**Background**

A consumer brand sells wind-up figures to adult collectors and gift shops, and has them made under contract. It wants a clockwork sparrow that walks across a table on its own two feet and flaps its wings. The buyer winds it, sets it down and watches. Between runs it stands on a shelf. The maker is a small metal-toy works.

**Goals**

- One winding takes no more than 12 turns of the key and gives at least 60 strides and 40 seconds.
- It walks at least 0.4 m on a smooth table.
- It stays upright at full wind, and stands by itself wherever it stops, on its feet alone: no wheels, side bars or stand.
- Both wings flap together while it walks.
- Winding needs no more than 60 N mm at the key.

**Constraints**

- 20,000 a year.
- With the key out: at most 130 mm long, 60 mm wide with the wings open, and 75 mm high.
- At most 55 g with its key.
- No battery.
- All outer surfaces are metal: brown body, bright beak and tail tip, dark legs.
- The key pulls out, and sits on the bird's left. The right side shows no winding hole.
- People hold it by the legs while they wind it. The legs are then locked, and nothing may give way.
- A finger that holds the wings shut must not damage the drive.
- Dry indoor use. The owner does no maintenance.
- Assembly is by hand at the bench, with simple nests and hand tools. No piece may need fitting by eye.
- The works cannot make mainsprings.

The designer's answer:

### What the winding must deliver

Positions are x forward and z up from the floor between the ankles; y is to the bird's left.

I plan on 8 turns of the key. Two 3:1 stages (48:16 and 39:13) turn the crankshaft 9 times per turn, so a winding gives 8 × 9 = 72 strides.

Each leg hangs on an eccentric with 2 mm throw. Without slip it moves the body 4 mm a step, or 8 mm a stride: 72 × 8 = 576 mm.

At the 55 g limit the weight is 0.54 N. It acts about 20 mm ahead of the leg's guide pin, and the crankshaft is 21 mm ahead of it. Lifting needs 0.54 × 2 × 20/21 = 1.0 N mm at the crank. With friction and wings I estimate 1.3 N mm, to be tested.

The hard case is a hand round the legs. The train stalls, and every mesh before the crank holds its share of the full spring torque.

### Four choices that shape the bird

| Question | Chosen | Rejected, and why |
|---|---|---|
| Skin | Two drawn halves, 0.2 mm sheet steel | Zinc casting, 0.8 mm wall: the body is close to an 86 × 38 × 38 mm ellipsoid of 86 cm², so 46 g for the skin alone. Sheet gives about 13.5 g |
| Leg guide | Pin level with the crankshaft, 21 mm behind it | Pin 21 mm above it: when the feet are equally high, the legs tilt 5.4° opposite ways and stand on one heel and one toe |
| Pace | Pallet rocked by a star wheel | Air fan: about 27 mW to shed. Two 5 × 10 mm blades at 7 mm radius need some 9,800 rpm; the last shaft turns at 600 |
| Wing drive | Leaf spring lifts both wings; they fall by weight | Rigid links: a held wing takes whatever force the eccentric makes, which climbs steeply near dead centre |

### A movement 13 mm thick

Two brass plates stand 12 mm apart inside. The spring takes the left half of that space and the wheels the right, with a spring cage's floor between them. The legs run outside the plates, so the movement sets how far apart they are.

The mainspring is bought: 6 × 0.15 × 750 mm strip, giving an estimated 40 N mm falling to 17. The mean of 28.5 N mm over 8 turns is 1.4 J. At full wind the strip sees 6 × 40/(6 × 0.15²) = 1,780 MPa, so it must be hardened strip.

At 90 % per stage the crank gets 40/9 × 0.81 = 3.6 N mm, falling to 1.5. That still exceeds the 1.3 needed, though not by much at the end of the run.

With the legs held, the main wheel's teeth carry 40/7.2 = 5.6 N. At 0.8 mm thick and module 0.3, with a form factor of 0.35, that is about 66 MPa in brass. The strip must be half-hard, which yields near 350 MPa; soft C260 yields near 100.

The main wheel is loose on the arbor. A sprung ratchet plate, on a square of the arbor, has two fingers that click over six holes in the wheel during winding and push on them during running.

On a plain square, a key forced backwards against locked legs would put the hand's whole torque on those fingers, on top of the spring's 40 N mm. So key and arbor meet in two saw-teeth round a 2.2 mm pilot. They drive only in winding; turned backwards, the key climbs their slope of 0.6 and slips. Pressed in with 10 N, at a friction of 0.2 and 1.7 mm radius, it still passes on 10 × 1.7 × 0.8/0.88 = 15 N mm, which makes 55. The main wheel's teeth then see 66 × 55/40 = 91 MPa. Each finger takes 55/(2 × 4.3) = 6.4 N, at most 0.7 mm off its middle: 6.4 × 0.7/0.008 = 560 MPa. Should one finger take it all, that doubles, so the strip must be hardened to yield above 1,120 MPa.

### Keeping the pace below a tumble

The bird has nothing but its feet, so it waddles, leaning on the leg that is drawn up. I expect it to topple somewhere above 2.2 strides a second. The pallet's broad tail supplies the inertia that should hold full-wind pace to about 1.9. Both figures are estimates to be tested.

Each foot stands on two pads 0.8 mm high, under the heel and the middle toe, so the edge of the sole does not stop the lean.

### Wings that can be held

A third eccentric, with 0.8 mm throw, drives a link that rocks a stirrup through about 14°. The stirrup carries a spring-steel leaf that passes through a window in each flank and lifts the wings from beneath.

If a wing is held shut, its leaf bends: 0.20 N/mm × 3.3 mm ≈ 0.7 N, and 0.7 × 17/0.012 ≈ 1,000 MPa beside the slot in its base, not counting the notch of the slot's sharp corners. Holding both wings takes up to 2.6 N mm at the crank, so the walk may stop until they are released.

The wings hang on two tabs each, curled round a pin inside the shell. The left wing has a slot, so it can flap with the key in place.

### Closing a painted body

The halves are painted before they meet, so the seam cannot be soldered. Two tabs fold over it, on back and keel. Round head and breast a 1 mm lip of the left half slides inside the right, and two hooks are punched in behind the crown and under the breast.

### Pieces and how they are made

At 20,000 a year press tools and casting dies pay, and hand fitting does not.

| Pieces | Material | Process and what it asks |
|---|---|---|
| Shells, wings | steel DC01, 0.2 and 0.25 mm | Drawn, pierced, painted; one thickness throughout |
| Beak, tail | brass C260, 0.2 mm | Pressed, polished, soldered to the left shell before painting, then masked |
| Frame plates, wheels, collet | brass C260, 0.5 to 1.0 mm | Stamped flat; lugs and aprons bent |
| Legs, cage, stirrup, link, pallet, brackets, washers, key bow | steel DC01, 0.3 to 1.0 mm | Stamped |
| Ratchet plate, wing lifter | spring steel, 0.2 mm | Stamped, bent, blackened |
| Pillars, arbor, eyes, hinge pins, key stem | cold-heading steel C10C | Headed; stepped round forms, and saw-teeth where key and arbor meet |
| Guide pin, link pin | brass C260 | Headed, ends staked |
| Second, escape and pallet shafts | free-cutting steel 11SMnPb30 | Turned; the first two have hobbed pinions |
| Crankshaft | cold-heading steel C10C | Turned, hobbed, flats milled; soft enough to stake |
| Shanks, feet, eccentrics | zinc | Die-cast; rounded forms, pegs and D-holes come from the die |

Nothing is electric, so there is no wiring.

### Building it up from the right plate

1. Press wheels and pallet on their shafts. Build up the arbor, and join stirrup, link and lifter.
2. Solder beak, tail and key. Stake each foot, shank and leg together.
3. Fit hinges, eyes and wings to the open shells.
4. Lay the right plate on a nest and stand everything in it. The pivots differ in length, so they enter the left plate in turn. Stake the pillars.
5. Add the legs, and stake their eccentrics. Flats on the crankshaft set all three eccentrics, so none is timed by eye.
6. Put on the left half and clinch the plate's two lugs beside the wing. Close the right half, then fold the tabs and punch the hooks.

The bird is not meant to be opened again.

### Check against the brief

- **Key turns:** met, 8 of at most 12. From a fully slack spring it is 10.7: about 17.6 coils in the cage become 28.3 on the arbor.
- **60 strides:** to be tested; the gearing gives 72, but the torque left at the end of the run is little more than the walk needs.
- **40 seconds:** to be tested; about 50 estimated.
- **0.4 m on a smooth table:** to be tested; 0.58 m without slip. On a grippy mat I expect about half, because the light foot scuffs.
- **Upright at full wind:** to be tested; the margin in pace is small.
- **Standing wherever it stops:** to be tested.
- **Wings together:** to be tested; one leaf lifts both, but each falls by its own weight.
- **60 N mm at the key:** to be tested; the spring takes 40 and the clicks add to it.
- **Size:** met, about 116 × 52 × 64 mm with the wings open, of 130 × 60 × 75 allowed.
- **55 g:** to be tested by weighing; 50 g planned.
- **Yearly volume:** the processes suit 20,000.
- **No battery, metal outside, colours, key on the left:** met; a spring drives it, the skin is brown steel and bright brass, the legs dark steel and zinc. The key pulls out, and only the left shell has a hole for it.
- **Legs held during winding:** to be tested, with the key turned both ways; the main wheel's teeth see only 66 MPa, or 91 with the key forced backwards, but the ratchet's thin fingers carry the same torque.
- **Wings held shut:** not yet shown; about 0.7 N each, but the leaf's stress must be worked out with the notch and repeated holding, and its base widened if the strip can't bear it.
- **Dry use without maintenance:** to be tested over repeated runs; the movement is oiled once, at assembly.
- **Hand assembly, bought mainspring:** the spring is bought. Flats, pegs and lugs place most pieces; beak, tail and key bow need soldering nests, still to be drawn.

Trade-offs I accept: there is no stop lever. The slots for the wing tabs just show above the wings.

Still open: with the key left in, the bird veers, and may shake the key out. Unless the brand agrees that owners pull it before each run, it needs a catch.

design.py (build123d, millimetres) builds the pieces and their assembly, and ends with product, the parts list, where each made piece names the folder of its shop programs. Its other words: bodies: what moves as one, the first standing still; joins: how the copies of a body hold; joints: a tree, each at 0 in the pose drawn; flexible: thin and springy; loops: pins that close a linkage; couples: gears, screws, belts and cables; followers: pushed along until they touch; springs: their two ends; order: each copy with the way it comes from, and how far; show: about six seconds of the product at work; comes_out: pulls right out; along: threaded on before the wire is fixed; pushed: stays until it is moved on; bends: pressed aside as the other moves; yearly: how many are made in a year; spec: the ratings, loads, sizes and flows of such a product; balances: it walks, flies, swims or balances. Part 1 of 2:

FILE: design.py
"""Clockwork tin sparrow. One mainspring walks the legs and flaps the wings. X forward, Y to its left, Z up."""

import functools
import math

from build123d import *


def polar(centre, radius, angle):
    return centre[0] + radius * math.cos(math.radians(angle)), centre[1] + radius * math.sin(math.radians(angle))


RIGHT, LEFT = -1, 1
TIN, WING_TIN = 0.2, 0.25  # sheet of shells, beak and tail, and of the wings
FLOAT = 0.1  # running play
END_FLOAT = 0.15  # on each side of shafts, stirrup and wing hinges
PIVOT_PLAY = 0.08  # of the train's pivots, and of tenons before they are staked
SLOT_PLAY = 0.2  # of tabs in the shells
SEAT = 0.02  # between faces that lie on each other
PRESS = 0.08  # interference over the crests of knurled seats
LEAD, SEAT_LEAD = 0.3, 0.45  # lead-in chamfers of pivots and tenons, and of the wheels' seats
CLINCH = 0.3  # height of staked heads

# Body, tail root to the collar round the beak. Each row is an oval: back x, z; belly x, z; half width; squareness.
BODY = [
    (-50.1, 56.8, -51.5, 53.8, 4.2, 0.3), (-36.8, 52.0, -44.0, 42.9, 5.4, 0.1), (-28.2, 48.5, -38.1, 33.2, 8.3, 0),
    (-23.2, 47.0, -32.0, 24.4, 11.7, 0), (-18.8, 47.3, -23.4, 17.3, 14.9, 0), (-13.4, 48.6, -12.6, 12.7, 17.6, 0),
    (-7.6, 49.8, -0.9, 12.3, 19.0, 0), (-2.2, 50.7, 10.5, 15.0, 18.7, 0), (1.5, 51.7, 20.1, 20.7, 17.4, 0),
    (4.1, 52.9, 25.8, 27.0, 15.6, 0), (6.3, 54.5, 28.6, 33.6, 13.8, 0), (9.4, 57.1, 29.4, 38.5, 12.9, 0),
    (13.2, 60.5, 30.6, 41.1, 12.6, 0), (18.5, 63.4, 31.3, 42.1, 12.0, 0), (25.5, 63.5, 32.0, 43.3, 10.5, 0),
    (32.0, 60.0, 32.6, 44.5, 7.9, 0), (34.6, 56.2, 33.1, 45.4, 5.4, 0), (35.9, 54.9, 33.8, 45.8, 4.7, 0),
]
RIDGE = [(-49.5, 57.6), (-22, 47.8), (3.4, 52.8)]  # top of the flange along the back
RIDGE_ROWS = (0.04, 8.8)  # the flange runs between these rows
BACK_TAB, BACK_TAB_SLOPE, BACK_TAB_WIDTH = (-12, 49.9), 12, 4
KEEL_TAB, KEEL_TAB_SLOPE, KEEL_TAB_WIDTH = (-28.6, 19.7), 140, 3
TAB_FOLD, TAB_GAP = 1.0, 0.05
# Round head and breast the left shell is sunk, and its lip slides inside the right. Two hooks of the right shell close this lap
LAP, LAP_SINK, LAP_FADE = 1.0, 0.3, 0.7  # the sinking fades out over this angle of an oval, in radians
LAPS = [(0, 9.8, 14.6), (math.pi, 6.5, 13.5)]  # angle round the ovals, first and last row
SEAM_HOOKS = [(12.4, 0), (7.3, math.pi)]  # row and angle: behind the crown and under the breast
SEAM_HOOK_WIDTH, SEAM_HOOK_REACH, SEAM_HOOK_DEPTH = 3, 1.5, 0.9
BELLY_X, BELLY_LENGTH, BELLY_REAR, BELLY_FRONT = -3.4, 12.4, 14.5, 15.2  # opening for the legs and the height of its rim
KEYHOLE = 5.4
EYE, EYE_D, EYE_DOME, EYE_RIM, EYE_DISH, EYE_LIFT = (27.8, 54.3), 6.6, 0.55, 0.25, 0.5, 0.08
EYE_SHANK, EYE_CLINCH = 2.6, 3.3

# Wing, tip to shoulder, in ovals about a plane WING_PLANE from the middle.
WING_PLANE = 10.3
WING = [
    (-29.4, 31.0, -29.4, 27.2, 5.4, 0), (-24.5, 34.0, -24.5, 24.4, 7.3, 0), (-18, 39.3, -18, 21.9, 8.4, 0), (-10, 44.3, -10, 20.8, 10.5, 0),
    (-2, 46.1, -2, 20.7, 11.5, 0), (5, 46.5, 5, 21.8, 10.9, 0), (11, 45.6, 11, 24.2, 9.0, 0), (16, 43.1, 16, 27.5, 5.8, 0),
]
WING_EDGE = [
    (-28.8, 29.0), (-28.0, 30.3), (-24.5, 32.4), (-20.5, 35.0), (-16.6, 38.3), (-12.5, 41.7), (-5.5, 44.7), (2, 45.4), (9.3, 43.9), (13.2, 39.8),
    (13.8, 33.8), (10.6, 28.7), (5.1, 25.7), (-4.7, 24.6), (-12, 24.5), (-18.5, 25.0), (-24.5, 26.5), (-28.0, 27.8),
]
WING_SLOT, WING_SLOT_DROP = 5.2, 3.2  # lets the left wing flap round the key
WING_SWING = 20

# Beak, along its axis from the face.
BEAK_AT, BEAK_DROOP, BEAK_LENGTH, BEAK_TIP = (34.85, 50.35), 13, 12.2, 0.7
BEAK_UPPER, BEAK_LOWER, BEAK_SHOULDER, BEAK_WAIST = 4.3, 4.2, 0.7, 0.64  # radii at the shoulder, its place, and the share of them half-way
GAPE, GAPE_LENGTH, GAPE_END = 0.5, 8.5, 1.9
BEAK_NECK, BEAK_BRIM, BEAK_ROOT, BEAK_BACK = 4.4, 5.0, 1.8, 2.1

# Tail, along its axis from the end of the body.
TAIL_AT, TAIL_RISE, TAIL_LENGTH, TAIL_HEIGHT = (-50.8, 55.3), 23, 20.3, 1.3
TAIL_ROOT, TAIL_TIP, TAIL_CORNER = 4.2, 6.0, 2.8
TANG_LENGTH, TANG_NECK, TANG_END = 5, 3.85, 4.1
FEATHER_LENGTH, FEATHER_HALF, FEATHER_NOSE, FEATHER_EDGE = 17, 2.4, 5, 0.5
FEATHER_ROOT, FEATHER_CREST, FEATHER_TIP = 1.4, 2.1, 0.8  # heights over the blade

# Movement: two brass plates on three pillars and the guide pin, and no electrics. Eight turns of the key, anticlockwise, give 40 falling to 17 N mm.
# The train is 1 : 9 to the crankshaft, which needs 1.3 N mm and gets 3.6 falling to 1.5: 72 strides and wing beats in about 50 seconds
PLATE, INSIDE = 0.5, 6  # thickness, and the inner faces from the middle
OUTSIDE, SHOULDER = INSIDE + PLATE, INSIDE - END_FLOAT
MODULE, SHIFT, BACKLASH, WHEEL, MAIN_WHEEL = 0.3, 0.4, 0.06, 0.6, 0.8
MAIN_SHIFT, MAIN_PLAY = 0.25, 0.06  # spring and load push the main wheel off its pinion, so its teeth stand further out and its bore is close
MAIN_TEETH, SECOND_TEETH, CRANK_TEETH = 48, 39, 42
SECOND_LEAVES, CRANK_LEAVES, ESCAPE_LEAVES = 16, 13, 8
SECOND_WAY, ARBOR_WAY, ESCAPE_WAY, PALLET_WAY = 40, 90, 142, 150  # from shaft to shaft
PALLET_DISTANCE, GUIDE_DISTANCE = 6.6, 21
CRANK = (3, 22)
SECOND = polar(CRANK, MODULE * (SECOND_TEETH + CRANK_LEAVES) / 2, SECOND_WAY)
ARBOR = polar(SECOND, MODULE * (MAIN_TEETH + SECOND_LEAVES) / 2, ARBOR_WAY)
ESCAPE = polar(CRANK, MODULE * (CRANK_TEETH + ESCAPE_LEAVES) / 2, ESCAPE_WAY)
PALLET = polar(ESCAPE, PALLET_DISTANCE, PALLET_WAY)
GUIDE = polar(CRANK, GUIDE_DISTANCE, 180)  # level with the crankshaft, so that both soles are level as the feet change over
STIRRUP = (-14.5, 39.5)
CAGE, ANCHOR_WAY, CAGE_PITCH = 9, 30, 60  # two pillars and four lugs stand round the spring, and the first pillar anchors it
CAGE_SHEET, CAGE_BEND, CAGE_SPOKE, CAGE_TIP, CAGE_EYE, CAGE_Y = 0.4, 0.2, 4.4, 2, 1.5, -0.7
CAGE_HUB, CAGE_NOTCH = 7, 1  # the floor is solid to this radius, and the notches between its spokes are rounded
PILLARS = [polar(ARBOR, CAGE, ANCHOR_WAY - CAGE_PITCH * k) for k in range(2)] + [STIRRUP]
PILLAR_D, PILLAR_TENON = 1.8, 1.2
PLATE_FRONT, PLATE_REAR, PLATE_TOP, PLATE_DECK, PLATE_WAIST, PLATE_BOTTOM, GUIDE_LOBE = 19, -21, 43.2, 39.8, 35.3, 14.9, 2.2
POST, POST_SLOPE, POST_LUG = 1.9, 40, 4.6  # from the stirrup's pillar to the edges of its post; the rear one's slope; how far down that its lug lies
PLATE_WINDOWS = [  # for oiling and lightness
    [(-15, 23.2, 1), (-1.1, 23.2, 0.5), (-18.6, 33.3, 1), (-18.6, 25.2, 1)], [(2, 26.1, 1), (6.2, 28.6, 1), (6.2, 32.8, 1), (-9.6, 32.8, 0.5)],
    [(12.2, 29.6, 0.6), (16.2, 35, 1), (16.2, 39.6, 0.8), (12.2, 36.8, 1)], [(-6, 16.2, 0.8), (-0.8, 16.2, 0.8), (0.6, 20.2, 0.6), (-6, 20.2, 0.8)],
]
PLATE_BEND, APRON = 0.5, 10
LUG, REAR_LUG_Z, TAB, TAB_LENGTH, TAB_BEND, TENON = 4, 30, 2, 1.5, 0.25, 1.2

# Shafts, with the ends of each pinion along Y. The pivots stand through the plates and enter the left one in turn
SHAFT_D, PIVOT_D, WHEEL_SEAT, STAR_SEAT = 1.6, 1.2, 2.4, 1.8
PIVOT_END, PIVOT_STAGGER = OUTSIDE + 0.5, 0.2
CRANK_D, JOURNAL_D, JOURNAL_LEAD, CRANK_TENON, CRANK_HEAD, CRANK_FLAT, TENON_FLAT = 3, 2.4, 0.18, 1.6, 2.2, 1.25, 0.55  # flats from the axis
MAIN_WHEEL_Y, SECOND_PINION_Y, CRANK_PINION_Y, ESCAPE_PINION_Y = -1.4, (-3.4, -1.2), (-4.6, -2.8), (-5.5, -4.0)
ARBOR_D, ARBOR_CORE, ARBOR_COLLAR, ARBOR_TAIL, ARBOR_PIVOT, ARBOR_END, ARBOR_POINT = 3.4, 4.2, 5, 2.5, 2, 17, 0.7
KEY_PILOT, KEY_GRIP, RATCHET_SQUARE, SQUARE_LENGTH, HOOK_HOLE, HOOK_TONGUE, HOOK_DEPTH = 2.2, 6, 2.6, 1.7, 2, 1.6, 1.5
SPRING_WIDTH, SPRING_THICK, SPRING_HALF_TURNS, SPRING_Y = 6, 0.15, 47, CAGE_Y + CAGE_SHEET + FLOAT
RATCHET, RATCHET_GAP, RATCHET_HUB, RATCHET_ARM, CLICK_RADIUS, CLICK_HOLE, CLICK_HOLES = 0.2, 0.05, 2.3, 2, 4.6, 2.2, 6
FINGER, FINGER_TRACK, FINGER_ROOT, FINGER_NECK, FINGER_KNEE, FINGER_TIP, FINGER_RISE, FINGER_BEND = 1.2, 4.3, 2.2, 0.4, 1.2, 1.2, 25, 0.8
COLLET, COLLET_D, COLLET_PRESS = 1.0, 5.8, 0.06  # pressed on the square, behind the ratchet plate
WHEEL_HOLES, WHEEL_HOLE, WHEEL_RIM = 5, 2.2, 1.3
STAR_TEETH, STAR_TIP, STAR_ROOT, ESCAPE_ROUND = 9, 4.9, 2.4, 0.25
PALLET_THICK, PALLET_SPAN, PALLET_REACH, PALLET_WEDGE, PALLET_FACE, PALLET_BACK = 1.0, 2.5, 3.55, 50, 2.0, 2.4  # span in teeth; the tips dip 0.4 into the star
PALLET_THROAT = (1.9, 2.2)  # clears the teeth that pass between the tips
PALLET_WING, PALLET_WAIST, PALLET_NECK, PALLET_TAIL, PALLET_Y, PALLET_SWING = 5, 1.4, 1.8, 6.2, -3.2, 14

# Legs. With no bars under its middle the bird waddles: it leans on the leg that is drawn up, so that is the leg which must push back.
THROW, ECCENTRIC_D, ECCENTRIC_FLANGE, ECCENTRIC_CORE, ECCENTRIC_WALL, FLANGE = 2, 7, 8.2, 3.2, 0.7, 0.7
LEG, LEG_EYE, LEG_TANG, LEG_ARM, GUIDE_D, GUIDE_SLOT = 1.0, 4.6, 7, 3.6, 1.5, 6.2
GUIDE_BODY, GUIDE_SEAT, GUIDE_TENON, WASHER_D, WASHER = 2.2, 1.7, 1.2, 3.6, 0.4
LEG_Y = OUTSIDE + FLOAT
ANKLE_Y, SPLAY = 12.3, 10
# Shank, knee to instep: front x, z; rear x, z; half thickness; squareness.
SHANK = [
    (-1.2, 12.9, -4.2, 12.2, 1.0, 0.3), (0.2, 9.4, -4.3, 8.6, 1.3, 0.3), (0.7, 6.8, -3.5, 5.6, 1.3, 0.3), (1.5, 4.9, -2.5, 2.9, 1.4, 0.25),
    (2.9, 3.7, -1.1, 0.2, 1.6, 0.2), (5.1, 3.2, 3.1, -0.3, 1.7, 0.2), (7.6, 3.0, 7.6, 0.1, 1.6, 0.2),
]
KNEE = [(-3.8, 14.3), (-5.4, 13.4), (-6.2, 11.8), (-6.3, 10.3), (-5.0, 8.8), (-3.4, 7.4), (-1.8, 7.0), (-0.9, 9.2), (-0.8, 12.2), (-2.0, 13.8)]
KNEE_HEIGHT, KNEE_EDGE = 2.1, 0.5
HIP = (-3.5, 11)
THIGH = [(0.35, 2.65, 1.7), (1, 2.55, 1.1)]  # the knee narrows under the belly to meet the leg: share of the way, half length, half height
PEG, PEG_PLAY, PEG_HEAD, PEG_CLINCH = 1.6, 0.06, 2.1, 0.45  # two pegs of the shank stand in the leg and two in the foot
HIP_PEGS, ANKLE_PEGS, SOLE_RECESS = (-1.6, 1.6), (0.3, 4.6), 2.6
SOLE, SOLE_EDGE, HEEL, HEEL_HALF, BALL, BALL_HALF = 1.3, 1.1, -11.5, 1.9, 7, 3.0
HEEL_STEP, HEEL_PROUD = -3.4, 0.5  # the hind toe ends in a step on the outer side
# Each foot rocks on a pad under the heel and one under the middle toe, so that the other foot comes clear of the table
PADS, PAD_D, PAD_HEIGHT = [(-9.8, -0.7), (13.9, 0.2)], 1.8, 0.8
SOLE_TOP = PAD_HEIGHT + SOLE
# Toes, outer to inner: root x, y; tip x, y (outward); half width; height; share of that height at the root.
TOES = [(0.5, 1.5, 12.5, 2.9, 1.2, 1.5, 0.6), (8.0, 0.1, 16.2, 0.2, 1.4, 1.7, 1.25), (2.5, -1.5, 16.8, -2.3, 1.2, 1.6, 0.6)]

# Wing drive. A link rocks the stirrup, whose leaf spring lifts both wings from beneath. A wing that is held shut only bends the leaf, with 0.7 N
WING_THROW, WING_ECCENTRIC_D, WING_ECCENTRIC_FLANGE = 0.8, 6, 7
LINK, LINK_WIDTH, LINK_EYE, LINK_TOP, LINK_PIN_D, LINK_PIN_HEAD = 0.5, 1.6, 3.8, 1.7, 1.8, 2.8
LINK_PIN = (STIRRUP[0] + 8, STIRRUP[1] - 1.9)
LINK_WAY = math.degrees(math.atan2(LINK_PIN[1] - CRANK[1], LINK_PIN[0] - CRANK[0]))
LINK_FOOT = polar(CRANK, WING_THROW, LINK_WAY + 180)
STIRRUP_SHEET, STIRRUP_EYE, STIRRUP_WEB, STIRRUP_SWING, TONGUE, TONGUE_HEAD = 0.5, 1.7, 2.4, 14, 2.6, 0.2
LINK_Y = SHOULDER - STIRRUP_SHEET - FLOAT
LIFTER, LIFTER_WIDTH, LIFTER_SEAT, LIFTER_BEND, LIFTER_RISE, LIFTER_X, LIFTER_Z = 0.2, 2.4, 5, 1, 10, -1.2, 37.5
WINDOW, WINDOW_WIDTH, WINDOW_HEIGHT = (-1.5, 41.5), 3.8, 4.6  # for the lifter
HINGE_X, HINGE_Y, HINGE_Z, HINGE_PIN_D, HINGE_EYE = 0.4, 11.9, 44.3, 1.0, 0.9
# Two tabs at a wing's upper edge go through the shell and curl round the pin. Their slots just show over that edge
HINGE_TAB, HINGE_SPREAD, HINGE_CURL, HINGE_SLOT = 3, 3.5, 270, 1.6
HINGE_TABS = [(HINGE_X - HINGE_SPREAD, 14.9, 45.05), (HINGE_X + HINGE_SPREAD, 15.5, 45.2)]  # x, y of its root, z of its slot
BRACKET, BRACKET_BEND, BRACKET_Z, BRACKET_BASE, BRACKET_HEEL, BRACKET_TABS = 0.3, 0.3, 37, 2.6, 41, 3

KEY_D, KEY_LENGTH, KEY_PLAY, KEY_SOCKET, BOW, BOW_LOBE, BOW_SPREAD, BOW_HOLE, BOW_SLOT = 4.5, 17, 0.15, 7.5, 0.6, 4.5, 4.5, 4.6, 2.5
KEY_TOOTH, KEY_SLOPE = 0.8, 0.6  # half the height of the saw-teeth between key and arbor, and their slope, on which a key turned backwards slips


def fair(rows):
    """The row at any place u between the given rows, on a natural cubic spline."""
    bends = [[0.0] * len(rows[0]) for _ in rows]
    for _ in range(30):
        for k in range(1, len(rows) - 1):
            bends[k] = [(6 * (a - 2 * b + c) - p - q) / 4 for a, b, c, p, q in zip(*rows[k - 1:k + 2], bends[k - 1], bends[k + 1])]

    def row(u):
        k = min(max(int(u), 0), len(rows) - 2)
        t, s = u - k, 1 - u + k
        return [s * a + t * b + ((s**3 - s) * p + (t**3 - t) * q) / 6 for a, b, p, q in zip(rows[k], rows[k + 1], bends[k], bends[k + 1])]

    return row


def skin(row, u, v, depth=0.0):
    """The point at angle v round oval u (0 on the back, over -Y to the belly), at a depth under the surface."""
    x0, z0, x1, z1, half, square = row(u)
    along = (1 + math.cos(v) * (1 + square * math.sin(v) ** 2)) / 2
    point = Vector(x1 + (x0 - x1) * along, -half * math.sin(v) * (1 + square * math.cos(v) ** 2), z1 + (z0 - z1) * along)
    return point - normal(row, u, v) * depth if depth else point


def normal(row, u, v, step=1e-3):
    return (skin(row, u, v + step) - skin(row, u, v - step)).cross(skin(row, u + step, v) - skin(row, u - step, v)).normalized()


def flank(rows, x, z, depth=0.0):
    """The point on the -Y side over x, z at a depth under the surface, and the outward normal there."""
    row = fair(rows)
    u, v = min(((k / 4, j * math.pi / 12) for k in range(4 * len(rows) - 3) for j in range(1, 12)), key=lambda at: math.dist((x, z), tuple(skin(row, *at))[::2]))
    for _ in range(6):
        p = skin(row, u, v, depth)
        a, b = (skin(row, u + 1e-4, v, depth) - p) * 1e4, (skin(row, u, v + 1e-4, depth) - p) * 1e4
        area = a.X * b.Z - a.Z * b.X
        u, v = u + ((x - p.X) * b.Z - (z - p.Z) * b.X) / area, v + (a.X * (z - p.Z) - a.Z * (x - p.X)) / area
    return skin(row, u, v, depth), normal(row, u, v)


def stations(rows):
    return [k / 3 for k in range(3 * len(rows) - 2)]


def sunk(u, v):
    """How far the left shell lies under the ovals, beside the lapped seam."""
    ease = lambda t: math.sin(math.pi / 2 * min(max(t, 0), 1)) ** 2
    return LAP_SINK * sum(ease(u - first + 1) * ease(last + 1 - u) * ease(1 - abs(v - seam) / LAP_FADE) for seam, first, last in LAPS)


def arch(row, u, depth=0.0, count=16, lapped=False):
    """The half oval at u, from back to belly."""
    step, at = math.pi / count, lambda v: skin(row, u, v, depth + lapped * sunk(u, v))
    ends = [(at(v + 0.01) - at(v - 0.01)) * (step / 0.02) for v in (0, math.pi)]
    return Edge.make_spline([at(k * step) for k in range(count + 1)], ends, parameters=list(range(count + 1)), scale=False)


@functools.cache
def drawn(rows, thick, lapped=False):
    """Sheet of one thickness, drawn to the -Y half of the ovals."""
    row = fair(rows)
    arches = [[arch(row, u, depth, lapped=lapped) for depth in (0, thick)] for u in stations(rows)]
    loft = Shell.make_loft([Wire([a, Edge.make_line(a @ 1, b @ 1), b, Edge.make_line(b @ 0, a @ 0)]) for a, b in arches])
    rims, sides = (loft.faces().sort_by(SortBy.AREA)[k:k + 2] for k in (0, 2))
    return Solid(Shell([*sides, *(Face(rim.outer_wire()) for rim in rims), *(Face.make_surface_from_curves(*arches[k]) for k in (0, -1))])).fix()


def flap(start, end, angle, radius, thick, outline):
    """An edge flange on the edge start-end of a sheet that lies on XY, left of that edge. Gives its solid and its own XY."""
    root = Plane((*start, 0), x_dir=Vector(*start) - Vector(*end)).location * Pos(-math.dist(start, end) / 2, 0)
    hinge = Axis((0, 0, thick + radius if angle > 0 else -radius), (math.copysign(1, angle), 0, 0))
    turned = Pos(hinge.position) * Rot(angle, 0, 0) * Pos(-hinge.position)
    bend = Solid.revolve(Pos(0, 0, thick / 2) * Face.make_rect(math.dist(start, end), thick, Plane.XZ), abs(angle), hinge)
    return root * bend.fuse(turned * Solid.extrude(outline.face(), (0, 0, thick))).clean(), root * turned


def folded(thick, radius, base, flaps):
    """A sheet-metal part from its base and its edge flanges (start, end, angle, outline)."""
    with BuildPart() as part:
        extrude(base, amount=thick, dir=(0, 0, 1))
        for start, end, angle, outline in flaps:
            add(flap(start, end, angle, radius, thick, outline)[0])
    return part.part


def contour(corners):
    """A face from corners (x, y) or (x, y, radius)."""
    with BuildSketch() as sketch:
        with BuildLine():
            Polyline([corner[:2] for corner in corners], close=True)
        make_face()
        for x, y, radius in (corner for corner in corners if len(corner) > 2):
            fillet(sketch.vertices().sort_by_distance((x, y, 0))[0], radius)
    return sketch.sketch


def symmetric(side):
    """Corners on the +Y side, with their mirror images before them."""
    return [(x, -y, *radius) for x, y, *radius in side[::-1]] + side


def strip(width, length, radius=None):
    """The outline of a plain flange, its outer corners rounded."""
    rounded = [radius] if radius else []
    return contour([(-width / 2, 0), (width / 2, 0), (width / 2, length, *rounded), (-width / 2, length, *rounded)])


def shaft_outline(start, steps):
    """Half the section of a shaft, as corners (radius, z), from its steps (diameter, end) or (diameter, end, lead-in)."""
    radii, corners = [0, *(step[0] / 2 for step in steps), 0], [(0, start)]
    for before, after, (diameter, end, *lead) in zip(radii, radii[2:], steps):
        radius = diameter / 2
        corners += [(max(radius - lead[0], before), start), (radius, start + lead[0])] if lead and before < radius else [(radius, start)]
        corners += [(radius, end - lead[0]), (max(radius - lead[0], after), end)] if lead and after < radius else [(radius, end)]
        start = end
    return list(dict.fromkeys(corners + [(0, start)]))


def stepped(start, steps):
    """A shaft along Z."""
    with BuildPart() as part:
        with BuildSketch(Plane.XZ):
            Polygon(*shaft_outline(start, steps), align=None)
        revolve()
    return part.part


def staked_end(tenon, grip, head, staked):
    """The last steps of a tenon that stands through its grip: the staked head, or the pointed stock that makes it."""
    return [(tenon, grip), (head, grip + CLINCH)] if staked else [(tenon, grip + CLINCH * (head / tenon) ** 2 + LEAD / 3, LEAD)]


def clinch(at, along, width, shoulder, thick):
    """For a tab through the shell at x, z, its width along a direction and folded to the left of that:
    the Y of its two shoulders and of the start of its fold, and the fold's angle."""
    wall = lambda s, t, depth: flank(BODY, *polar(polar(at, s, along), t, along + 90), depth)
    shoulders = [min(-wall(way * s, t, TIN)[0].Y for s in (width / 2, shoulder / 2) for t in (-thick / 2, thick / 2)) - SEAT for way in (-1, 1)]
    facing, across = wall(0, thick / 2 + TAB_BEND, 0)[1], polar((0, 0), 1, along + 90)
    slope = math.atan2(-facing.X * across[0] - facing.Z * across[1], -facing.Y)
    start = max(-wall(s, thick / 2 + TAB_BEND, 0)[0].Y for s in (-width / 2, 0, width / 2)) - (TAB_BEND - SEAT) / math.cos(slope)
    return shoulders, start, 90 - math.degrees(slope)


def teeth(count, shift, backlash=0.0):
    """Involute teeth of 20 degrees, the first on +X."""
    pitch, pressure = MODULE * count / 2, math.radians(20)
    base, tip, root = pitch * math.cos(pressure), pitch + MODULE * (1 + shift), pitch - MODULE * (1.25 - shift)
    involute = lambda angle: math.tan(angle) - angle
    thick = MODULE * (math.pi / 2 + 2 * shift * math.tan(pressure)) - backlash
    half = lambda r: math.degrees(thick / 2 / pitch + involute(pressure) - involute(math.acos(min(base / r, 1))))
    at = lambda r, k, way: polar((0, 0), r, 360 * k / count + way * half(r))
    low = max(base, root)
    with BuildLine() as tooth:
        for way in (-1, 1):
            ThreePointArc(at(low, 0, way), at((low + tip) / 2, 0, way), at(tip, 0, way))
            if root < base:
                Line(at(root, 0, way), at(base, 0, way))
        Line(at(tip, 0, -1), at(tip, 0, 1))
        Line(at(root, 0, 1), at(root, 1, -1))
    return Face(Wire([Rot(0, 0, 360 * k / count) * edge for k in range(count) for edge in tooth.edges()]))


# ---- Body

def seam_plane(at, slope):
    """On the top edge of a seam ear: X along the seam, Y outward, Z to the bird's right."""
    return Plane((at[0], 0, at[1]), x_dir=(math.cos(math.radians(slope)), 0, math.sin(math.radians(slope))), z_dir=(0, -1, 0))


SEAM_TABS = [(BACK_TAB, BACK_TAB_SLOPE, BACK_TAB_WIDTH), (KEEL_TAB, KEEL_TAB_SLOPE, KEEL_TAB_WIDTH)]
TAB_RADIUS = (TIN + TAB_GAP) / 2
TAB_FLAT = SEAT + math.pi * (TAB_RADIUS + TIN / 2) + TAB_FOLD
SEAM_HOOK_FLAT = SEAM_HOOK_REACH + 0.75 * math.pi * TIN + SEAM_HOOK_DEPTH
POST_TOP = polar(STIRRUP, POST, POST_SLOPE + 90)
# The plates' lugs: the middle of the edge that each leaves, and the direction of that edge, anticlockwise round the plate.
# The right ones only locate, under the wing. The left ones come out beside the wing, where a punch reaches them, and are clinched
LUGS = {RIGHT: [((ARBOR[0], PLATE_DECK), 180), ((PLATE_REAR, REAR_LUG_Z), 270)], LEFT: [((PLATE_FRONT, ARBOR[1]), 90), (polar(POST_TOP, -POST_LUG, POST_SLOPE), POST_SLOPE + 180)]}
EYE_POINT, EYE_NORMAL = flank(BODY, *EYE)
KEY_POINT, KEY_NORMAL = flank(BODY, *ARBOR)


def seam_flange():
    """The raised seam of the back, and the ears that the tabs fold over."""
    row, (first, last) = fair(BODY), RIDGE_ROWS
    with BuildSketch() as sketch:
        with BuildLine():
            back = Spline([tuple(skin(row, first + (last - first) * k / 40, 0, TIN / 2))[::2] for k in range(41)])
            Polyline(back @ 0, *RIDGE, back @ 1)
        make_face()
        with Locations(Location(BACK_TAB, BACK_TAB_SLOPE)):
            Trapezoid(BACK_TAB_WIDTH + 3, 0.6, 22, align=(Align.CENTER, Align.MAX))
        with BuildLine():
            keel = Spline([tuple(skin(row, 3.2 + 0.1 * k, math.pi, TIN / 2))[::2] for k in range(7)])
            Polyline(keel @ 0, polar(KEEL_TAB, KEEL_TAB_WIDTH / 2 + 0.3, KEEL_TAB_SLOPE), polar(KEEL_TAB, -KEEL_TAB_WIDTH / 2 - 0.3, KEEL_TAB_SLOPE), keel @ 1)
        make_face()
    return sketch.sketch


def belly_opening():
    rear, front = BELLY_X - BELLY_LENGTH / 2, BELLY_X + BELLY_LENGTH / 2
    return contour([(rear, 0), (front, 0), (front, BELLY_FRONT, 0.3), (BELLY_X, BELLY_REAR, 20), (rear, BELLY_REAR, 0.3)])


def seam_tabs(length):
    with BuildSketch() as sketch:
        for at, slope, width in SEAM_TABS:
            with Locations(Location(at, slope)):
                Rectangle(width, length, align=(Align.CENTER, Align.MIN))
    return sketch.sketch


def lug_tab(edge, along):
    return polar(edge, PLATE_BEND + PLATE / 2, along - 90)


def shell_slots(side):
    """The lifter's window, and the slots for the tabs of bracket and plate: centre, direction, length, width."""
    return [(WINDOW, 0, WINDOW_WIDTH, WINDOW_HEIGHT),
            *(((HINGE_X + way * BRACKET_TABS, BRACKET_Z + BRACKET / 2), 0, TAB + SLOT_PLAY, BRACKET + SLOT_PLAY) for way in (-1, 1)),
            *((lug_tab(edge, along), along, TAB + SLOT_PLAY, PLATE + SLOT_PLAY) for edge, along in LUGS[side])]


def hinge_slots():
    """The planes of the slots for the wing's tabs, square to the flank, with X level."""
    places = [flank(BODY, x, height) for x, root, height in HINGE_TABS]
    return [Plane(at, x_dir=(-out.Y, out.X, 0), z_dir=out) for at, out in places]


def hook_slots():
    """In the left shell, for the right one's hooks: x, y, z, length, width."""
    row, slots = fair(BODY), []
    for u, v in SEAM_HOOKS:
        at, out = skin(row, u, v, LAP_SINK + TIN), normal(row, u, v)
        slots.append((at.X, SEAM_HOOK_REACH + 2 * TIN - SEAT, at.Z, SEAM_HOOK_WIDTH * abs(out.Z) + 2 * SLOT_PLAY, 2 * TIN))
    return slots


def seam_zone(seam, first, last):
    """A band on the middle plane that covers the seam between two rows, on the back or on the belly."""
    row, rows = fair(BODY), [first + (last - first) * k / 12 for k in range(13)]
    return Face(Wire.make_polygon([(p.X, 0, p.Z) for way in (1, -1) for p in (skin(row, u, seam, way) for u in rows[::way])]))


def rim(side, seam, first, last):
    """The cut edge of a shell in that band."""
    edges = drawn(tuple(BODY), TIN, side == LEFT).faces().filter_by(Plane.XZ)
    return (min(edges, key=lambda face: face.distance_to(skin(fair(BODY), first, seam))) & seam_zone(seam, first, last)).face()


def hook_rows(u, v):
    row = fair(BODY)
    half = SEAM_HOOK_WIDTH / 2 / (skin(row, u + 0.1, v) - skin(row, u - 0.1, v)).length * 0.2
    return v, u - half, u + half


def lips():
    """The left shell's lips, before it is mirrored."""
    return [Solid.extrude(rim(LEFT, *lap), (0, LAP, 0)) for lap in LAPS]


def seam_hook(u, v, hooked):
    """A tab that runs on from the right shell's edge and is punched down into the left shell."""
    row = fair(BODY)
    root, out = rim(RIGHT, *hook_rows(u, v)), normal(row, u, v)
    if not hooked:
        return Solid.extrude(root, (0, SEAM_HOOK_FLAT, 0))
    knee, hinge = Pos(0, SEAM_HOOK_REACH, 0) * root, Axis(skin(row, u, v, 2 * TIN) + Vector(0, SEAM_HOOK_REACH, 0), out.cross(Vector(0, 1, 0)))
    return Solid.extrude(root, (0, SEAM_HOOK_REACH, 0)).fuse(Solid.revolve(knee, 90, hinge), Solid.extrude(knee.rotate(hinge, 90), -out * SEAM_HOOK_DEPTH))


@functools.cache
def half_shell(side):
    """Either shell on the -Y side, with its flange and its openings."""
    with BuildPart() as shell:
        add(drawn(tuple(BODY), TIN, side == LEFT))
        extrude(Plane.XZ * seam_flange(), amount=TIN, dir=(0, -1, 0))
        with BuildSketch(Plane.XZ):
            for centre, along, length, width in shell_slots(side):
                with Locations(Location(centre, along)):
                    RectangleRounded(length, width, 0.1)
            add(belly_opening())
        extrude(amount=25, dir=(0, -1, 0), mode=Mode.SUBTRACT)
        with BuildSketch(Plane(EYE_POINT, z_dir=EYE_NORMAL)):
            Circle((EYE_SHANK + FLOAT) / 2)
        extrude(amount=1, both=True, mode=Mode.SUBTRACT)
        for plane in hinge_slots():
            with BuildSketch(plane):
                SlotCenterToCenter(HINGE_TAB - 2 * SLOT_PLAY, HINGE_SLOT)
            extrude(amount=1, both=True, mode=Mode.SUBTRACT)
    return shell.part


def make_right_shell(hooked=True):
    with BuildPart() as shell:
        add(half_shell(RIGHT))
        add([seam_hook(u, v, hooked) for u, v in SEAM_HOOKS])
    return shell.part


def make_left_shell(tabs_folded=True):
    with BuildPart() as shell:
        add(half_shell(LEFT))
        add(lips())
        with BuildSketch(Plane(KEY_POINT, z_dir=KEY_NORMAL)):
            Circle(KEYHOLE / 2)
        extrude(amount=1, both=True, mode=Mode.SUBTRACT)
        mirror(about=Plane.XZ, mode=Mode.REPLACE)
        for x, y, z, length, width in hook_slots():
            with Locations((x, y, z)):
                Box(length, width, 4, mode=Mode.SUBTRACT)
        extrude(Plane.XZ * seam_tabs(SEAT if tabs_folded else TAB_FLAT), amount=TIN, dir=(0, 1, 0))
        for at, slope, width in SEAM_TABS if tabs_folded else []:
            add(seam_plane(at, slope).offset(-TIN) * flap((width / 2, SEAT), (-width / 2, SEAT), 180, TAB_RADIUS, TIN, strip(width, TAB_FOLD))[0])
    return shell.part


def eye_shank(riveted=True):
    under = -TIN - EYE_LIFT - 0.06
    return (under - CLINCH, [(EYE_CLINCH, under), (EYE_SHANK, 0.1)]) if riveted else (under - CLINCH * (EYE_CLINCH / EYE_SHANK) ** 2, [(EYE_SHANK, 0.1)])


def make_eye(riveted=True):
    """A domed stud, dished underneath to lie on the head."""
    rim = EYE_D / 2
    with BuildPart() as eye:
        with BuildSketch(Plane.XZ):
            with BuildLine():
                TangentArc((0, EYE_DOME), (rim, EYE_RIM - EYE_DISH), tangent=(1, 0))
                Line((rim, EYE_RIM - EYE_DISH), (rim, -EYE_DISH))
                TangentArc((0, 0), (rim, -EYE_DISH), tangent=(1, 0))
                Line((0, 0), (0, EYE_DOME))
            make_face()
        revolve()
        add(stepped(*eye_shank(riveted)))
    return eye.part


def beak_form(radius, depth=0.0):
    """The half beak about X as a solid, at a depth under its surface: brim, neck and cone."""
    back = -BEAK_ROOT - 1
    with BuildPart() as form:
        with BuildSketch():
            with BuildLine():
                cheek = ThreePointArc((BEAK_SHOULDER, radius), (BEAK_LENGTH / 2, radius * BEAK_WAIST), polar((BEAK_LENGTH - BEAK_TIP, 0), BEAK_TIP, 67))
                TangentArc(cheek @ 1, (BEAK_LENGTH, 0), tangent=cheek % 1)
                neck = cheek @ 0 - (cheek % 0) * ((radius - BEAK_NECK) / (cheek % 0).Y)
                FilletPolyline((back, 0), (back, BEAK_BRIM), (-BEAK_ROOT, BEAK_BRIM), (-1, BEAK_NECK), neck, cheek @ 0, radius=0.4)
                mirror(about=Plane.XZ)
            make_face()
            if depth:
                offset(amount=-depth)
            split(bisect_by=Plane.XZ, keep=Keep.BOTTOM)
        revolve(axis=Axis.X, revolution_arc=180)
    return form.part


def gape():
    """The upper half's lips, which lie over the lower half and run out toward the tip."""
    return contour(symmetric([(GAPE_LENGTH, GAPE_END), (BEAK_LENGTH / 2, BEAK_UPPER * BEAK_WAIST + GAPE, 8), (FLOAT, BEAK_NECK + GAPE, 0.3)]))


def beak(radius, lip=None):
    with BuildPart() as part:
        add(beak_form(radius))
        if lip:
            extrude(lip, amount=TIN, dir=(0, 0, 1))
        add(beak_form(radius, TIN), mode=Mode.SUBTRACT)
        split(bisect_by=Plane.YZ.offset(-BEAK_BACK))
    return part.part


def make_upper_beak():
    return beak(BEAK_UPPER, gape())


def make_lower_beak():
    return beak(BEAK_LOWER)


def tail_plan():
    side = [(-TANG_LENGTH, TANG_END, 1.5), (0.1, TANG_NECK, 0.8), (1.4, TAIL_ROOT + 0.1, 2), (TAIL_LENGTH, TAIL_TIP, TAIL_CORNER)]
    return contour(symmetric(side[::-1]))


def feather_plan():
    side = [(0.3, 1.1, 1.0), (FEATHER_NOSE, FEATHER_HALF, 3), (FEATHER_LENGTH, FEATHER_HALF, 1.2)]
    return contour(symmetric(side[::-1]))


def blade_form(depth=0.0):
    """A flat pad with a rounded top edge, at a depth under its surface."""
    with BuildPart() as form:
        extrude(Face(tail_plan().wire().offset_2d(-depth)) if depth else tail_plan(), amount=TAIL_HEIGHT - depth, dir=(0, 0, 1))
        fillet(form.edges().group_by(Axis.Z)[-1], TAIL_HEIGHT - 0.1 - depth)
    return form.part


def feather_form(depth=0.0):
    """It rises to a crest, and sinks from there toward the tip of the tail."""
    side = contour([(0, 0), (FEATHER_LENGTH + 1, 0), (FEATHER_LENGTH + 1, FEATHER_TIP - depth), (FEATHER_NOSE, FEATHER_CREST - depth, 5 - depth), (0, FEATHER_ROOT - depth)])
    with BuildPart() as form:
        extrude(Face(feather_plan().wire().offset_2d(-depth)) if depth else feather_plan(), amount=FEATHER_CREST, dir=(0, 0, 1))
        extrude(Plane.XZ * side, amount=2 * FEATHER_HALF, both=True, mode=Mode.INTERSECT)
        top = [face for face in form.faces() if face.normal_at().Z > 0.5]
        fillet(Shell(top).edges().filter_by(lambda edge: sum(edge in face.edges() for face in top) == 1), FEATHER_EDGE - depth)
    return form.part


def make_tail_blade():
    with BuildPart() as blade:
        add(blade_form())
        add(blade_form(TIN), mode=Mode.SUBTRACT)
    return blade.part


def make_tail_feather():
    with BuildPart() as feather:
        add(feather_form())
        add(feather_form(TIN), mode=Mode.SUBTRACT)
    return feather.part


# ---- Wings

def wing_outline():
    with BuildSketch(Plane.XZ) as sketch:
        with BuildLine():
            Spline(WING_EDGE, periodic=True)
        make_face()
    return sketch.sketch


KNUCKLE = (HINGE_PIN_D + FLOAT) / 2


@functools.cache
def wing_skin():
    """The domed sheet, cut back to the roots of its hinge tabs."""
    with BuildPart() as wing:
        add(drawn(tuple(WING), WING_TIN))
        extrude(wing_outline(), amount=15, both=True, mode=Mode.INTERSECT)
        for x, root, slot in HINGE_TABS:
            with Locations((x, WING_PLANE - root, HINGE_Z)):
                Box(HINGE_TAB, root, HINGE_TAB, align=(Align.CENTER, Align.MIN, Align.CENTER), mode=Mode.SUBTRACT)
    return wing.part


def hinge_tab(x, root, curled):
    """Runs on from the dome to the top of the pin, and is curled round it."""
    pin = Axis((x, WING_PLANE - HINGE_Y, HINGE_Z), (-1, 0, 0))
    start = wing_skin().faces().filter_by(Plane.XZ).sort_by_distance((x, WING_PLANE - root, HINGE_Z))[0]
    end = Face.make_rect(HINGE_TAB, WING_TIN, Plane(pin.position + Vector(0, 0, KNUCKLE + WING_TIN / 2), x_dir=(1, 0, 0), z_dir=(0, 1, 0)))
    knuckle = Solid.revolve(end, HINGE_CURL, pin) if curled else Solid.extrude(end, (0, math.radians(HINGE_CURL) * (KNUCKLE + WING_TIN / 2), 0))
    return Solid.make_loft([start.outer_wire(), end.outer_wire()], ruled=True).fuse(knuckle)


def make_right_wing(curled=True):
    with BuildPart() as wing:
        add(wing_skin())
        add([hinge_tab(x, root, curled) for x, root, slot in HINGE_TABS])
    return wing.part


def make_left_wing(curled=True):
    with BuildPart() as wing:
        add(make_right_wing(curled).mirror(Plane.XZ))
        with BuildSketch(Plane.XZ):
            SlotCenterPoint((ARBOR[0], ARBOR[1] - WING_SLOT_DROP / 2), ARBOR, WING_SLOT)
        extrude(amount=-15, mode=Mode.SUBTRACT)
    return wing.part


def ear(root, eye, radius, hole, heel=None):
    """A flange that runs from its root's width to a round eye with a hole, on one side by way of a heel."""
    sides = {way: [(way * root / 2, 0), *([heel] if heel and way * heel[0] > way * eye[0] else [])] for way in (-1, 1)}
    with BuildSketch() as sketch:
        with BuildLine():
            ends = []
            for way, (*_, corner) in sides.items():
                toward = math.degrees(math.atan2(corner[1] - eye[1], corner[0] - eye[0]))
                ends.append(polar(eye, radius, toward + way * math.degrees(math.acos(radius / math.dist(corner, eye)))))
            Polyline(ends[0], *sides[-1][::-1], *sides[1], ends[1])
            ThreePointArc(ends[0], polar(eye, radius, math.degrees(math.atan2(eye[1], eye[0]))), ends[1])
        make_face()
        with Locations(eye):
            Circle(hole / 2, mode=Mode.SUBTRACT)
    return sketch.sketch


BRACKET_HALF = HINGE_SPREAD + HINGE_TAB / 2 + END_FLOAT


def hinge_bracket_sheet(clinched=False):
    """X along the hinge, Y from the bird's middle. The base has two tabs for the shell; the cheeks carry the pin, and their heels bear on the flank."""
    half, foot = BRACKET_HALF - BRACKET_BEND, BRACKET_Z + BRACKET + BRACKET_BEND
    wall = lambda z: min(-flank(BODY, HINGE_X + way * (BRACKET_HALF + BRACKET), z, TIN)[0].Y for way in (-1, 1)) - SEAT
    fits = [clinch((HINGE_X + way * BRACKET_TABS, BRACKET_Z + BRACKET / 2), 180, TAB, TAB + 1, BRACKET) for way in (-1, 1)]
    shoulder, (fold, angle) = min(min(fit[0]) for fit in fits), max(fit[1:] for fit in fits)
    tip = fold + (0 if clinched else math.radians(angle) * (TAB_BEND + BRACKET / 2) + TAB_LENGTH)
    outer, near, far = wall(foot), BRACKET_TABS - TAB / 2, BRACKET_TABS + TAB / 2
    inner, middle = outer - BRACKET_BASE, outer - BRACKET_BASE / 2
    side = [(half, inner), (half, outer), (far + 0.4, shoulder), (far, shoulder), (far, tip), (near, tip), (near, shoulder)]
    cheek = lambda way: ear(BRACKET_BASE, (way * (HINGE_Y - middle), HINGE_Z - foot), HINGE_EYE, HINGE_PIN_D + PIVOT_PLAY, (way * (wall(BRACKET_HEEL) - middle), BRACKET_HEEL - foot))
    return (BRACKET, BRACKET_BEND, contour(side + [(-x, y) for x, y in side[::-1]]),
            [((half, inner), (half, outer), 90, cheek(-1)), ((-half, outer), (-half, inner), 90, cheek(1))], tip, angle)


def make_hinge_bracket(clinched=True):
    *sheet, flaps, tip, angle = hinge_bracket_sheet(clinched)
    tabs = [((x + TAB / 2, tip), (x - TAB / 2, tip)) for x in (-BRACKET_TABS, BRACKET_TABS) if clinched]
    with BuildPart() as bracket:
        add(folded(*sheet, flaps))
        for start, end in tabs:
            add(flap(start, end, -angle, TAB_BEND, BRACKET, strip(TAB, TAB_LENGTH))[0])
    return bracket.part


def hinge_pin_steps(staked=True):
    grip, head = BRACKET_HALF + BRACKET, 1.6
    return -grip - 0.4, [(head, -grip), *staked_end(HINGE_PIN_D, grip, head, staked)]


def make_hinge_pin(staked=True):
    return stepped(*hinge_pin_steps(staked))


def lifter_sheet():
    """Y across the bird. Both leaves rise to the insides of the shut wings."""
    slope, length = math.radians(LIFTER_RISE), 17
    for _ in range(4):
        height = LIFTER_Z + LIFTER + LIFTER_BEND * (1 - math.cos(slope)) + length * math.sin(slope)
        reach = WING_PLANE - flank(WING, LIFTER_X, height, WING_TIN)[0].Y - 2 * SEAT
        length = (reach - LIFTER_SEAT / 2 - LIFTER_BEND * math.sin(slope)) / math.cos(slope)
    with BuildSketch() as base:
        Rectangle(LIFTER_WIDTH, LIFTER_SEAT)
        Rectangle(STIRRUP_SHEET + PIVOT_PLAY, TONGUE + PIVOT_PLAY, mode=Mode.SUBTRACT)
    x, y, leaf = LIFTER_WIDTH / 2, LIFTER_SEAT / 2, strip(LIFTER_WIDTH, length, LIFTER_WIDTH / 2 - 0.1)
    return LIFTER, LIFTER_BEND, base.sketch, [((way * x, way * y), (-way * x, way * y), LIFTER_RISE, leaf) for way in (1, -1)]


def make_wing_lifter():
    return folded(*lifter_sheet())


TONGUE_TOP = LIFTER_Z + LIFTER - STIRRUP[1]
TONGUE_SPREAD = (TONGUE + 2 * TONGUE_HEAD, STIRRUP_SHEET + 2 * TONGUE_HEAD)


def stirrup_sheet(staked=False):
    """The web, X across the bird and Y up from the pivot, with a tongue for the lifter; the two arms fold back to the pivot."""
    half, top = SHOULDER - 2 * STIRRUP_SHEET, LIFTER_Z - STIRRUP[1]
    bottom, end = top - STIRRUP_WEB, TONGUE_TOP + (0 if staked else CLINCH * math.prod(TONGUE_SPREAD) / TONGUE / STIRRUP_SHEET)
    side = [(half, bottom), (half, top), (TONGUE / 2, top), (TONGUE / 2, end)]
    base = contour(side + [(-x, y) for x, y in side[::-1]])
    middle, start = (bottom + top) / 2, LIFTER_X - 1.5 * STIRRUP_SHEET

    def arm(way):
        with BuildSketch() as sketch:
            add(ear(STIRRUP_WEB, (way * middle, start - STIRRUP[0]), STIRRUP_EYE, PILLAR_D + FLOAT))
            with Locations((way * (middle + STIRRUP[1] - LINK_PIN[1]), start - LINK_PIN[0])):
                Circle((PIVOT_D + PIVOT_PLAY) / 2, mode=Mode.SUBTRACT)
        return sketch.sketch

    return STIRRUP_SHEET, STIRRUP_SHEET, base, [((half, bottom), (half, top), 90, arm(1)), ((-half, top), (-half, bottom), 90, arm(-1))]


def make_stirrup(staked=True):
    with BuildPart() as stirrup:
        add(folded(*stirrup_sheet(staked)))
        if staked:
            with Locations((0, TONGUE_TOP + CLINCH / 2, STIRRUP_SHEET / 2)):
                Box(TONGUE_SPREAD[0], CLINCH, TONGUE_SPREAD[1])
    return stirrup.part


def make_link():
    length = math.dist(LINK_FOOT, LINK_PIN)
    with BuildPart() as link:
        with BuildSketch() as sketch:
            Rectangle(length, LINK_WIDTH, align=(Align.MIN, Align.CENTER))
            Circle(LINK_EYE)
            with Locations((length, 0)):
                Circle(LINK_TOP)
            fillet([corner for corner in sketch.vertices() if abs(abs(corner.Y) - LINK_WIDTH / 2) < 1e-6], 1.5)
            Circle((WING_ECCENTRIC_D + FLOAT) / 2, mode=Mode.SUBTRACT)
            with Locations((length, 0)):
                Circle((LINK_PIN_D + FLOAT) / 2, mode=Mode.SUBTRACT)
        extrude(amount=LINK)
    return link.part


def link_pin_steps(staked=True):
    under = LINK_Y - LINK - FLOAT
    return under - 0.5, [(LINK_PIN_HEAD, under), (LINK_PIN_D, SHOULDER - STIRRUP_SHEET), *staked_end(PIVOT_D, SHOULDER, LINK_PIN_D, staked)]


def make_link_pin(staked=True):
    return stepped(*link_pin_steps(staked))


def eccentric(diameter, length, flange, throw, bore, flat, flat_way, core=0):
    """The journal stands on the flange about Z. The shaft's hole lies a throw toward -X, and its flat clocks the eccentric."""
    with BuildPart() as part:
        add(stepped(-FLANGE, [(flange, 0), (diameter, length, LEAD / 2)]))
        with BuildSketch(Plane.XY.offset(length)):
            with Locations(Location((-throw, 0), flat_way)):
                Circle((bore + PEG_PLAY) / 2)
                with Locations((flat + PEG_PLAY / 2 + bore / 2, 0)):
                    Rectangle(bore, bore, mode=Mode.SUBTRACT)
            if core:
                with Locations(((diameter - core) / 2 - ECCENTRIC_WALL, 0)):
                    Circle(core / 2)
        extrude(amount=-length - FLANGE, mode=Mode.SUBTRACT)
    return part.part


WING_ECCENTRIC_Y = LINK_Y - LINK - FLOAT


def make_wing_eccentric():
    return eccentric(WING_ECCENTRIC_D, SHOULDER - WING_ECCENTRIC_Y, WING_ECCENTRIC_FLANGE, WING_THROW, CRANK_D, CRANK_FLAT, LINK_WAY + 90)

# ---- Movement

def plate_outline():
    fore, aft = BELLY_X + APRON / 2, BELLY_X - APRON / 2
    post = lambda x: (x, POST_TOP[1] + (x - POST_TOP[0]) * math.tan(math.radians(POST_SLOPE)))
    deck, ear_x = ARBOR[0] - LUG / 2 - 1, PLATE_FRONT - 2 * GUIDE_LOBE
    return contour([(aft, PLATE_BOTTOM), (fore, PLATE_BOTTOM), (fore, PLATE_BOTTOM + 1.6, 1), (SECOND[0] + 1.5, SECOND[1] - 2, 3), (PLATE_FRONT, PILLARS[1][1] - 1.2, 2),
                    (PLATE_FRONT, PLATE_TOP, 2), (ear_x, PLATE_TOP, 2), (ear_x - 2, PLATE_DECK, 1), (deck, PLATE_DECK, 0.8), (deck, PLATE_WAIST, 1.5),
                    (STIRRUP[0] + POST, PLATE_WAIST, 1.5), (*post(STIRRUP[0] + POST), POST - 0.1), (*post(PLATE_REAR), 0.2),
                    (PLATE_REAR, GUIDE[1] - GUIDE_LOBE, 3), (aft, GUIDE[1] - GUIDE_LOBE, 1.5)])


def frame_plate_sheet(side, clinched=False):
    """The plate as seen from the right, with two lugs that fold outward to the shell and an apron that folds inward between the legs."""
    with BuildSketch() as base:
        add(plate_outline())
        for centre, diameter in [(ARBOR, (ARBOR_D if side == LEFT else ARBOR_PIVOT) + FLOAT), (CRANK, JOURNAL_D + PIVOT_PLAY), (GUIDE, GUIDE_SEAT),
                                 *((centre, PIVOT_D + PIVOT_PLAY) for centre in (SECOND, ESCAPE, PALLET)), *((centre, PILLAR_TENON + PIVOT_PLAY) for centre in PILLARS)]:
            with Locations(centre):
                Circle(diameter / 2, mode=Mode.SUBTRACT)
        for window in PLATE_WINDOWS:
            add(contour(window), mode=Mode.SUBTRACT)
    root, flaps, tabs = OUTSIDE + PLATE_BEND, [], []
    for at, along in LUGS[side]:
        shoulders, fold, angle = clinch(lug_tab(at, along), along, TAB, LUG, PLATE)
        tip = max(shoulders) + TENON if side == RIGHT else fold if clinched else fold + math.radians(angle) * (TAB_BEND + PLATE / 2) + TAB_LENGTH
        point = [] if side == LEFT and clinched else [LEAD]
        edge = lambda way: [(way * LUG / 2, 0), (way * LUG / 2, shoulders[way < 0] - root), (way * TAB / 2, shoulders[way < 0] - root), (way * TAB / 2, tip - root, *point)]
        flaps.append((polar(at, -LUG / 2, along), polar(at, LUG / 2, along), -90 * side, contour(edge(1) + edge(-1)[::-1])))
        tabs.append((tip - root, -side * angle))
    flaps.append(((BELLY_X - APRON / 2, PLATE_BOTTOM), (BELLY_X + APRON / 2, PLATE_BOTTOM), 90 * side, strip(APRON, INSIDE - PLATE_BEND - FLOAT, 0.5)))
    return PLATE, PLATE_BEND, base.sketch, flaps, tabs


def make_right_plate():
    return folded(*frame_plate_sheet(RIGHT)[:-1])


def make_left_plate(clinched=True):
    *sheet, tabs = frame_plate_sheet(LEFT, clinched)
    with BuildPart() as plate:
        add(folded(*sheet))
        for (start, end, angle, outline), (tip, fold) in zip(sheet[-1], tabs if clinched else []):
            lug = flap(start, end, angle, PLATE_BEND, PLATE, outline)[1]
            add(lug * flap((TAB / 2, tip), (-TAB / 2, tip), fold, TAB_BEND, PLATE, strip(TAB, TAB_LENGTH, LEAD))[0])
    return plate.part


def both_ends(half):
    """Steps from the middle outward, mirrored to a whole shaft."""
    return -half[-1][1], [(step[0], -inner[1], *step[2:]) for step, inner in zip(half[:0:-1], half[-2::-1])] + half


def pillar_steps(staked=True):
    return both_ends([(PILLAR_D, INSIDE), *staked_end(PILLAR_TENON, OUTSIDE, PILLAR_D, staked)])


def make_pillar(staked=True):
    return stepped(*pillar_steps(staked))


RATCHET_Y = MAIN_WHEEL_Y - MAIN_WHEEL - RATCHET_GAP
COLLET_Y, SQUARE_Y = RATCHET_Y - RATCHET, RATCHET_Y - SQUARE_LENGTH
HOOK_TURN = ANCHOR_WAY + 180 * SPRING_HALF_TURNS
KEY_TEETH_Y = ARBOR_END - KEY_GRIP + KEY_TOOTH  # half-way up the saw-teeth


def key_cuts():
    """The space over two saw-teeth about Z, which are steep against winding and slope the other way. It cuts the arbor and, turned over, the key."""
    play, reach, rise = SEAT / 2, KEY_D, KEY_SLOPE * KEY_D
    side = Face(Wire.make_polygon([(-play, -reach, rise - play), (-play, reach, -rise - play), (-play, reach, rise - play)]))
    cut = Solid.extrude(side, (reach + play, 0, 0))
    return [cut, Rot(0, 0, 180) * cut]


def arbor_steps():
    """The arbor's steps as far as the key's saw-teeth, and its square (across flats, start, end) for the ratchet plate with its collet.
    The main wheel runs between the collar and the ratchet plate."""
    steps = [(ARBOR_PIVOT, -SHOULDER, LEAD), (ARBOR_TAIL, SQUARE_Y), (ARBOR_D, MAIN_WHEEL_Y + SEAT, LEAD), (ARBOR_COLLAR, CAGE_Y - FLOAT), (ARBOR_CORE, SHOULDER), (ARBOR_D, KEY_TEETH_Y + KEY_TOOTH, LEAD)]
    return -PIVOT_END, steps, [(RATCHET_SQUARE, SQUARE_Y, RATCHET_Y)]


def make_arbor():
    *shaft, squares = arbor_steps()
    with BuildPart() as arbor:
        add(stepped(*shaft))
        add([Pos(0, 0, KEY_TEETH_Y) * cut for cut in key_cuts()], mode=Mode.SUBTRACT)
        add(stepped(SHOULDER, [(KEY_PILOT, ARBOR_END, ARBOR_POINT)]))
        for square, start, end in squares:
            with BuildSketch(Plane.XY.offset(start)):
                Circle(ARBOR_D)
                Rectangle(square, square, mode=Mode.SUBTRACT)
            extrude(amount=end - start, mode=Mode.SUBTRACT)
        with Locations(Plane.YZ.offset(ARBOR_CORE / 2) * Pos(0, SPRING_Y + SPRING_WIDTH / 2)):
            Hole(HOOK_HOLE / 2)
    return arbor.part


def make_collet():
    with BuildPart() as collet:
        with BuildSketch():
            Circle(COLLET_D / 2)
            RectangleRounded(RATCHET_SQUARE - COLLET_PRESS, RATCHET_SQUARE - COLLET_PRESS, 0.2, mode=Mode.SUBTRACT)
        extrude(amount=COLLET)
    return collet.part


def cage_sheet():
    """A floor with six short spokes between spring and main wheel. The first two have eyes for the pillars; the others turn up as lugs, clear of the second shaft.
    The run-down spring spreads the lugs at their roots, and the broad hub keeps the floor from dishing."""
    end = CAGE - PILLAR_D / 2 - CAGE_BEND
    spoke = lambda k, x, y: polar(polar((0, 0), x, CAGE_PITCH * k), y, CAGE_PITCH * k + 90)
    corners, lugs, height = [], [], INSIDE - FLOAT - CAGE_Y - CAGE_SHEET - CAGE_BEND
    for k in range(360 // CAGE_PITCH):
        ends = [(*spoke(k, CAGE + CAGE_EYE, way * CAGE_EYE), CAGE_EYE - 0.1) if k < 2 else spoke(k, end, way * CAGE_SPOKE / 2) for way in (-1, 1)]
        corners += [*ends, (*spoke(k + 0.5, CAGE_HUB, 0), CAGE_NOTCH)]
        if k >= 2:
            lugs.append((*ends, 90, contour([(-CAGE_SPOKE / 2, 0), (CAGE_SPOKE / 2, 0), (CAGE_TIP / 2, height, 0.5), (-CAGE_TIP / 2, height, 0.5)])))
    with BuildSketch() as floor:
        add(contour(corners))
        Circle(ARBOR_CORE / 2 + FLOAT, mode=Mode.SUBTRACT)
        with Locations([spoke(k, CAGE, 0) for k in range(2)]):
            Circle((PILLAR_D + PIVOT_PLAY) / 2, mode=Mode.SUBTRACT)
    return CAGE_SHEET, CAGE_BEND, floor.sketch, lugs


def make_spring_cage():
    return folded(*cage_sheet())


def make_mainspring():
    """Part wound. A tongue on its inner end turns into the arbor's hole, and its outer end loops round a pillar."""
    inner, outer = ARBOR_CORE / 2 + SEAT, CAGE - PILLAR_D / 2 - SEAT - SPRING_THICK
    step, hook, eye = (outer - inner) / (SPRING_HALF_TURNS - 1), math.sqrt(HOOK_HOLE**2 - HOOK_TONGUE**2) / 2 - SEAT, (-CAGE, 0)
    with BuildPart() as spring:
        with BuildSketch():
            with BuildLine():
                starts, ends = [], []
                for lift in (0, SPRING_THICK):
                    starts.append((math.sqrt((inner + lift) ** 2 - (hook - SPRING_THICK) ** 2), hook - SPRING_THICK))
                    for k in range(SPRING_HALF_TURNS):
                        centre, radius = (step * (k % 2), 0), inner + lift + k * step
                        ThreePointArc(polar(centre, radius, 180 * k) if k else starts[-1], polar(centre, radius, 180 * k + 90), polar(centre, radius, 180 * k + 180))
                    loop = CAGE - outer - lift
                    ends.append(polar(eye, loop, -270))
                    ThreePointArc(polar(eye, loop, 0), polar(eye, loop, -135), ends[-1])
                Line(*starts)
                Line(*ends)
            make_face()
        extrude(amount=SPRING_WIDTH, dir=(0, 0, 1))
        with Locations((inner + SPRING_THICK / 2, hook, SPRING_WIDTH / 2)):
            Box(HOOK_DEPTH, SPRING_THICK - SEAT, HOOK_TONGUE, align=(Align.MAX, Align.MAX, Align.CENTER))
    return spring.part


def ratchet_plate_sheet():
    """A hub with two arms, each with a sprung finger. The tips push on the main wheel's holes as the spring runs down, and click out of them in winding."""
    near, far, elbow = FINGER_TRACK - FINGER / 2, FINGER_TRACK + FINGER / 2, -FINGER_ROOT - FINGER_NECK
    arm = [(RATCHET_HUB, RATCHET_HUB, 1), (elbow, RATCHET_HUB, 0.3), (elbow, near, 0.3), (FINGER_KNEE, near), (FINGER_KNEE, far),
           (-FINGER_ROOT - RATCHET_ARM, far, 1), (-FINGER_ROOT - RATCHET_ARM, 0.5, 1)]
    with BuildSketch() as base:
        add(contour(arm + [(-x, -y, *r) for x, y, *r in arm]))
        Rectangle(RATCHET_SQUARE + PIVOT_PLAY, RATCHET_SQUARE + PIVOT_PLAY, mode=Mode.SUBTRACT)
    tip = strip(FINGER, FINGER_TIP, 0.5)
    return RATCHET, FINGER_BEND, base.sketch, [((way * FINGER_KNEE, way * near), (way * FINGER_KNEE, way * far), FINGER_RISE, tip) for way in (1, -1)]


def make_ratchet_plate():
    return folded(*ratchet_plate_sheet())


def wheel(count, thick, bore, holes, hole, circle, shift=SHIFT):
    with BuildPart() as part:
        with BuildSketch():
            add(teeth(count, -shift, BACKLASH))
            Circle(bore / 2, mode=Mode.SUBTRACT)
            with PolarLocations(circle, holes):
                Circle(hole / 2, mode=Mode.SUBTRACT)
        extrude(amount=thick, dir=(0, 0, 1))
    return part.part
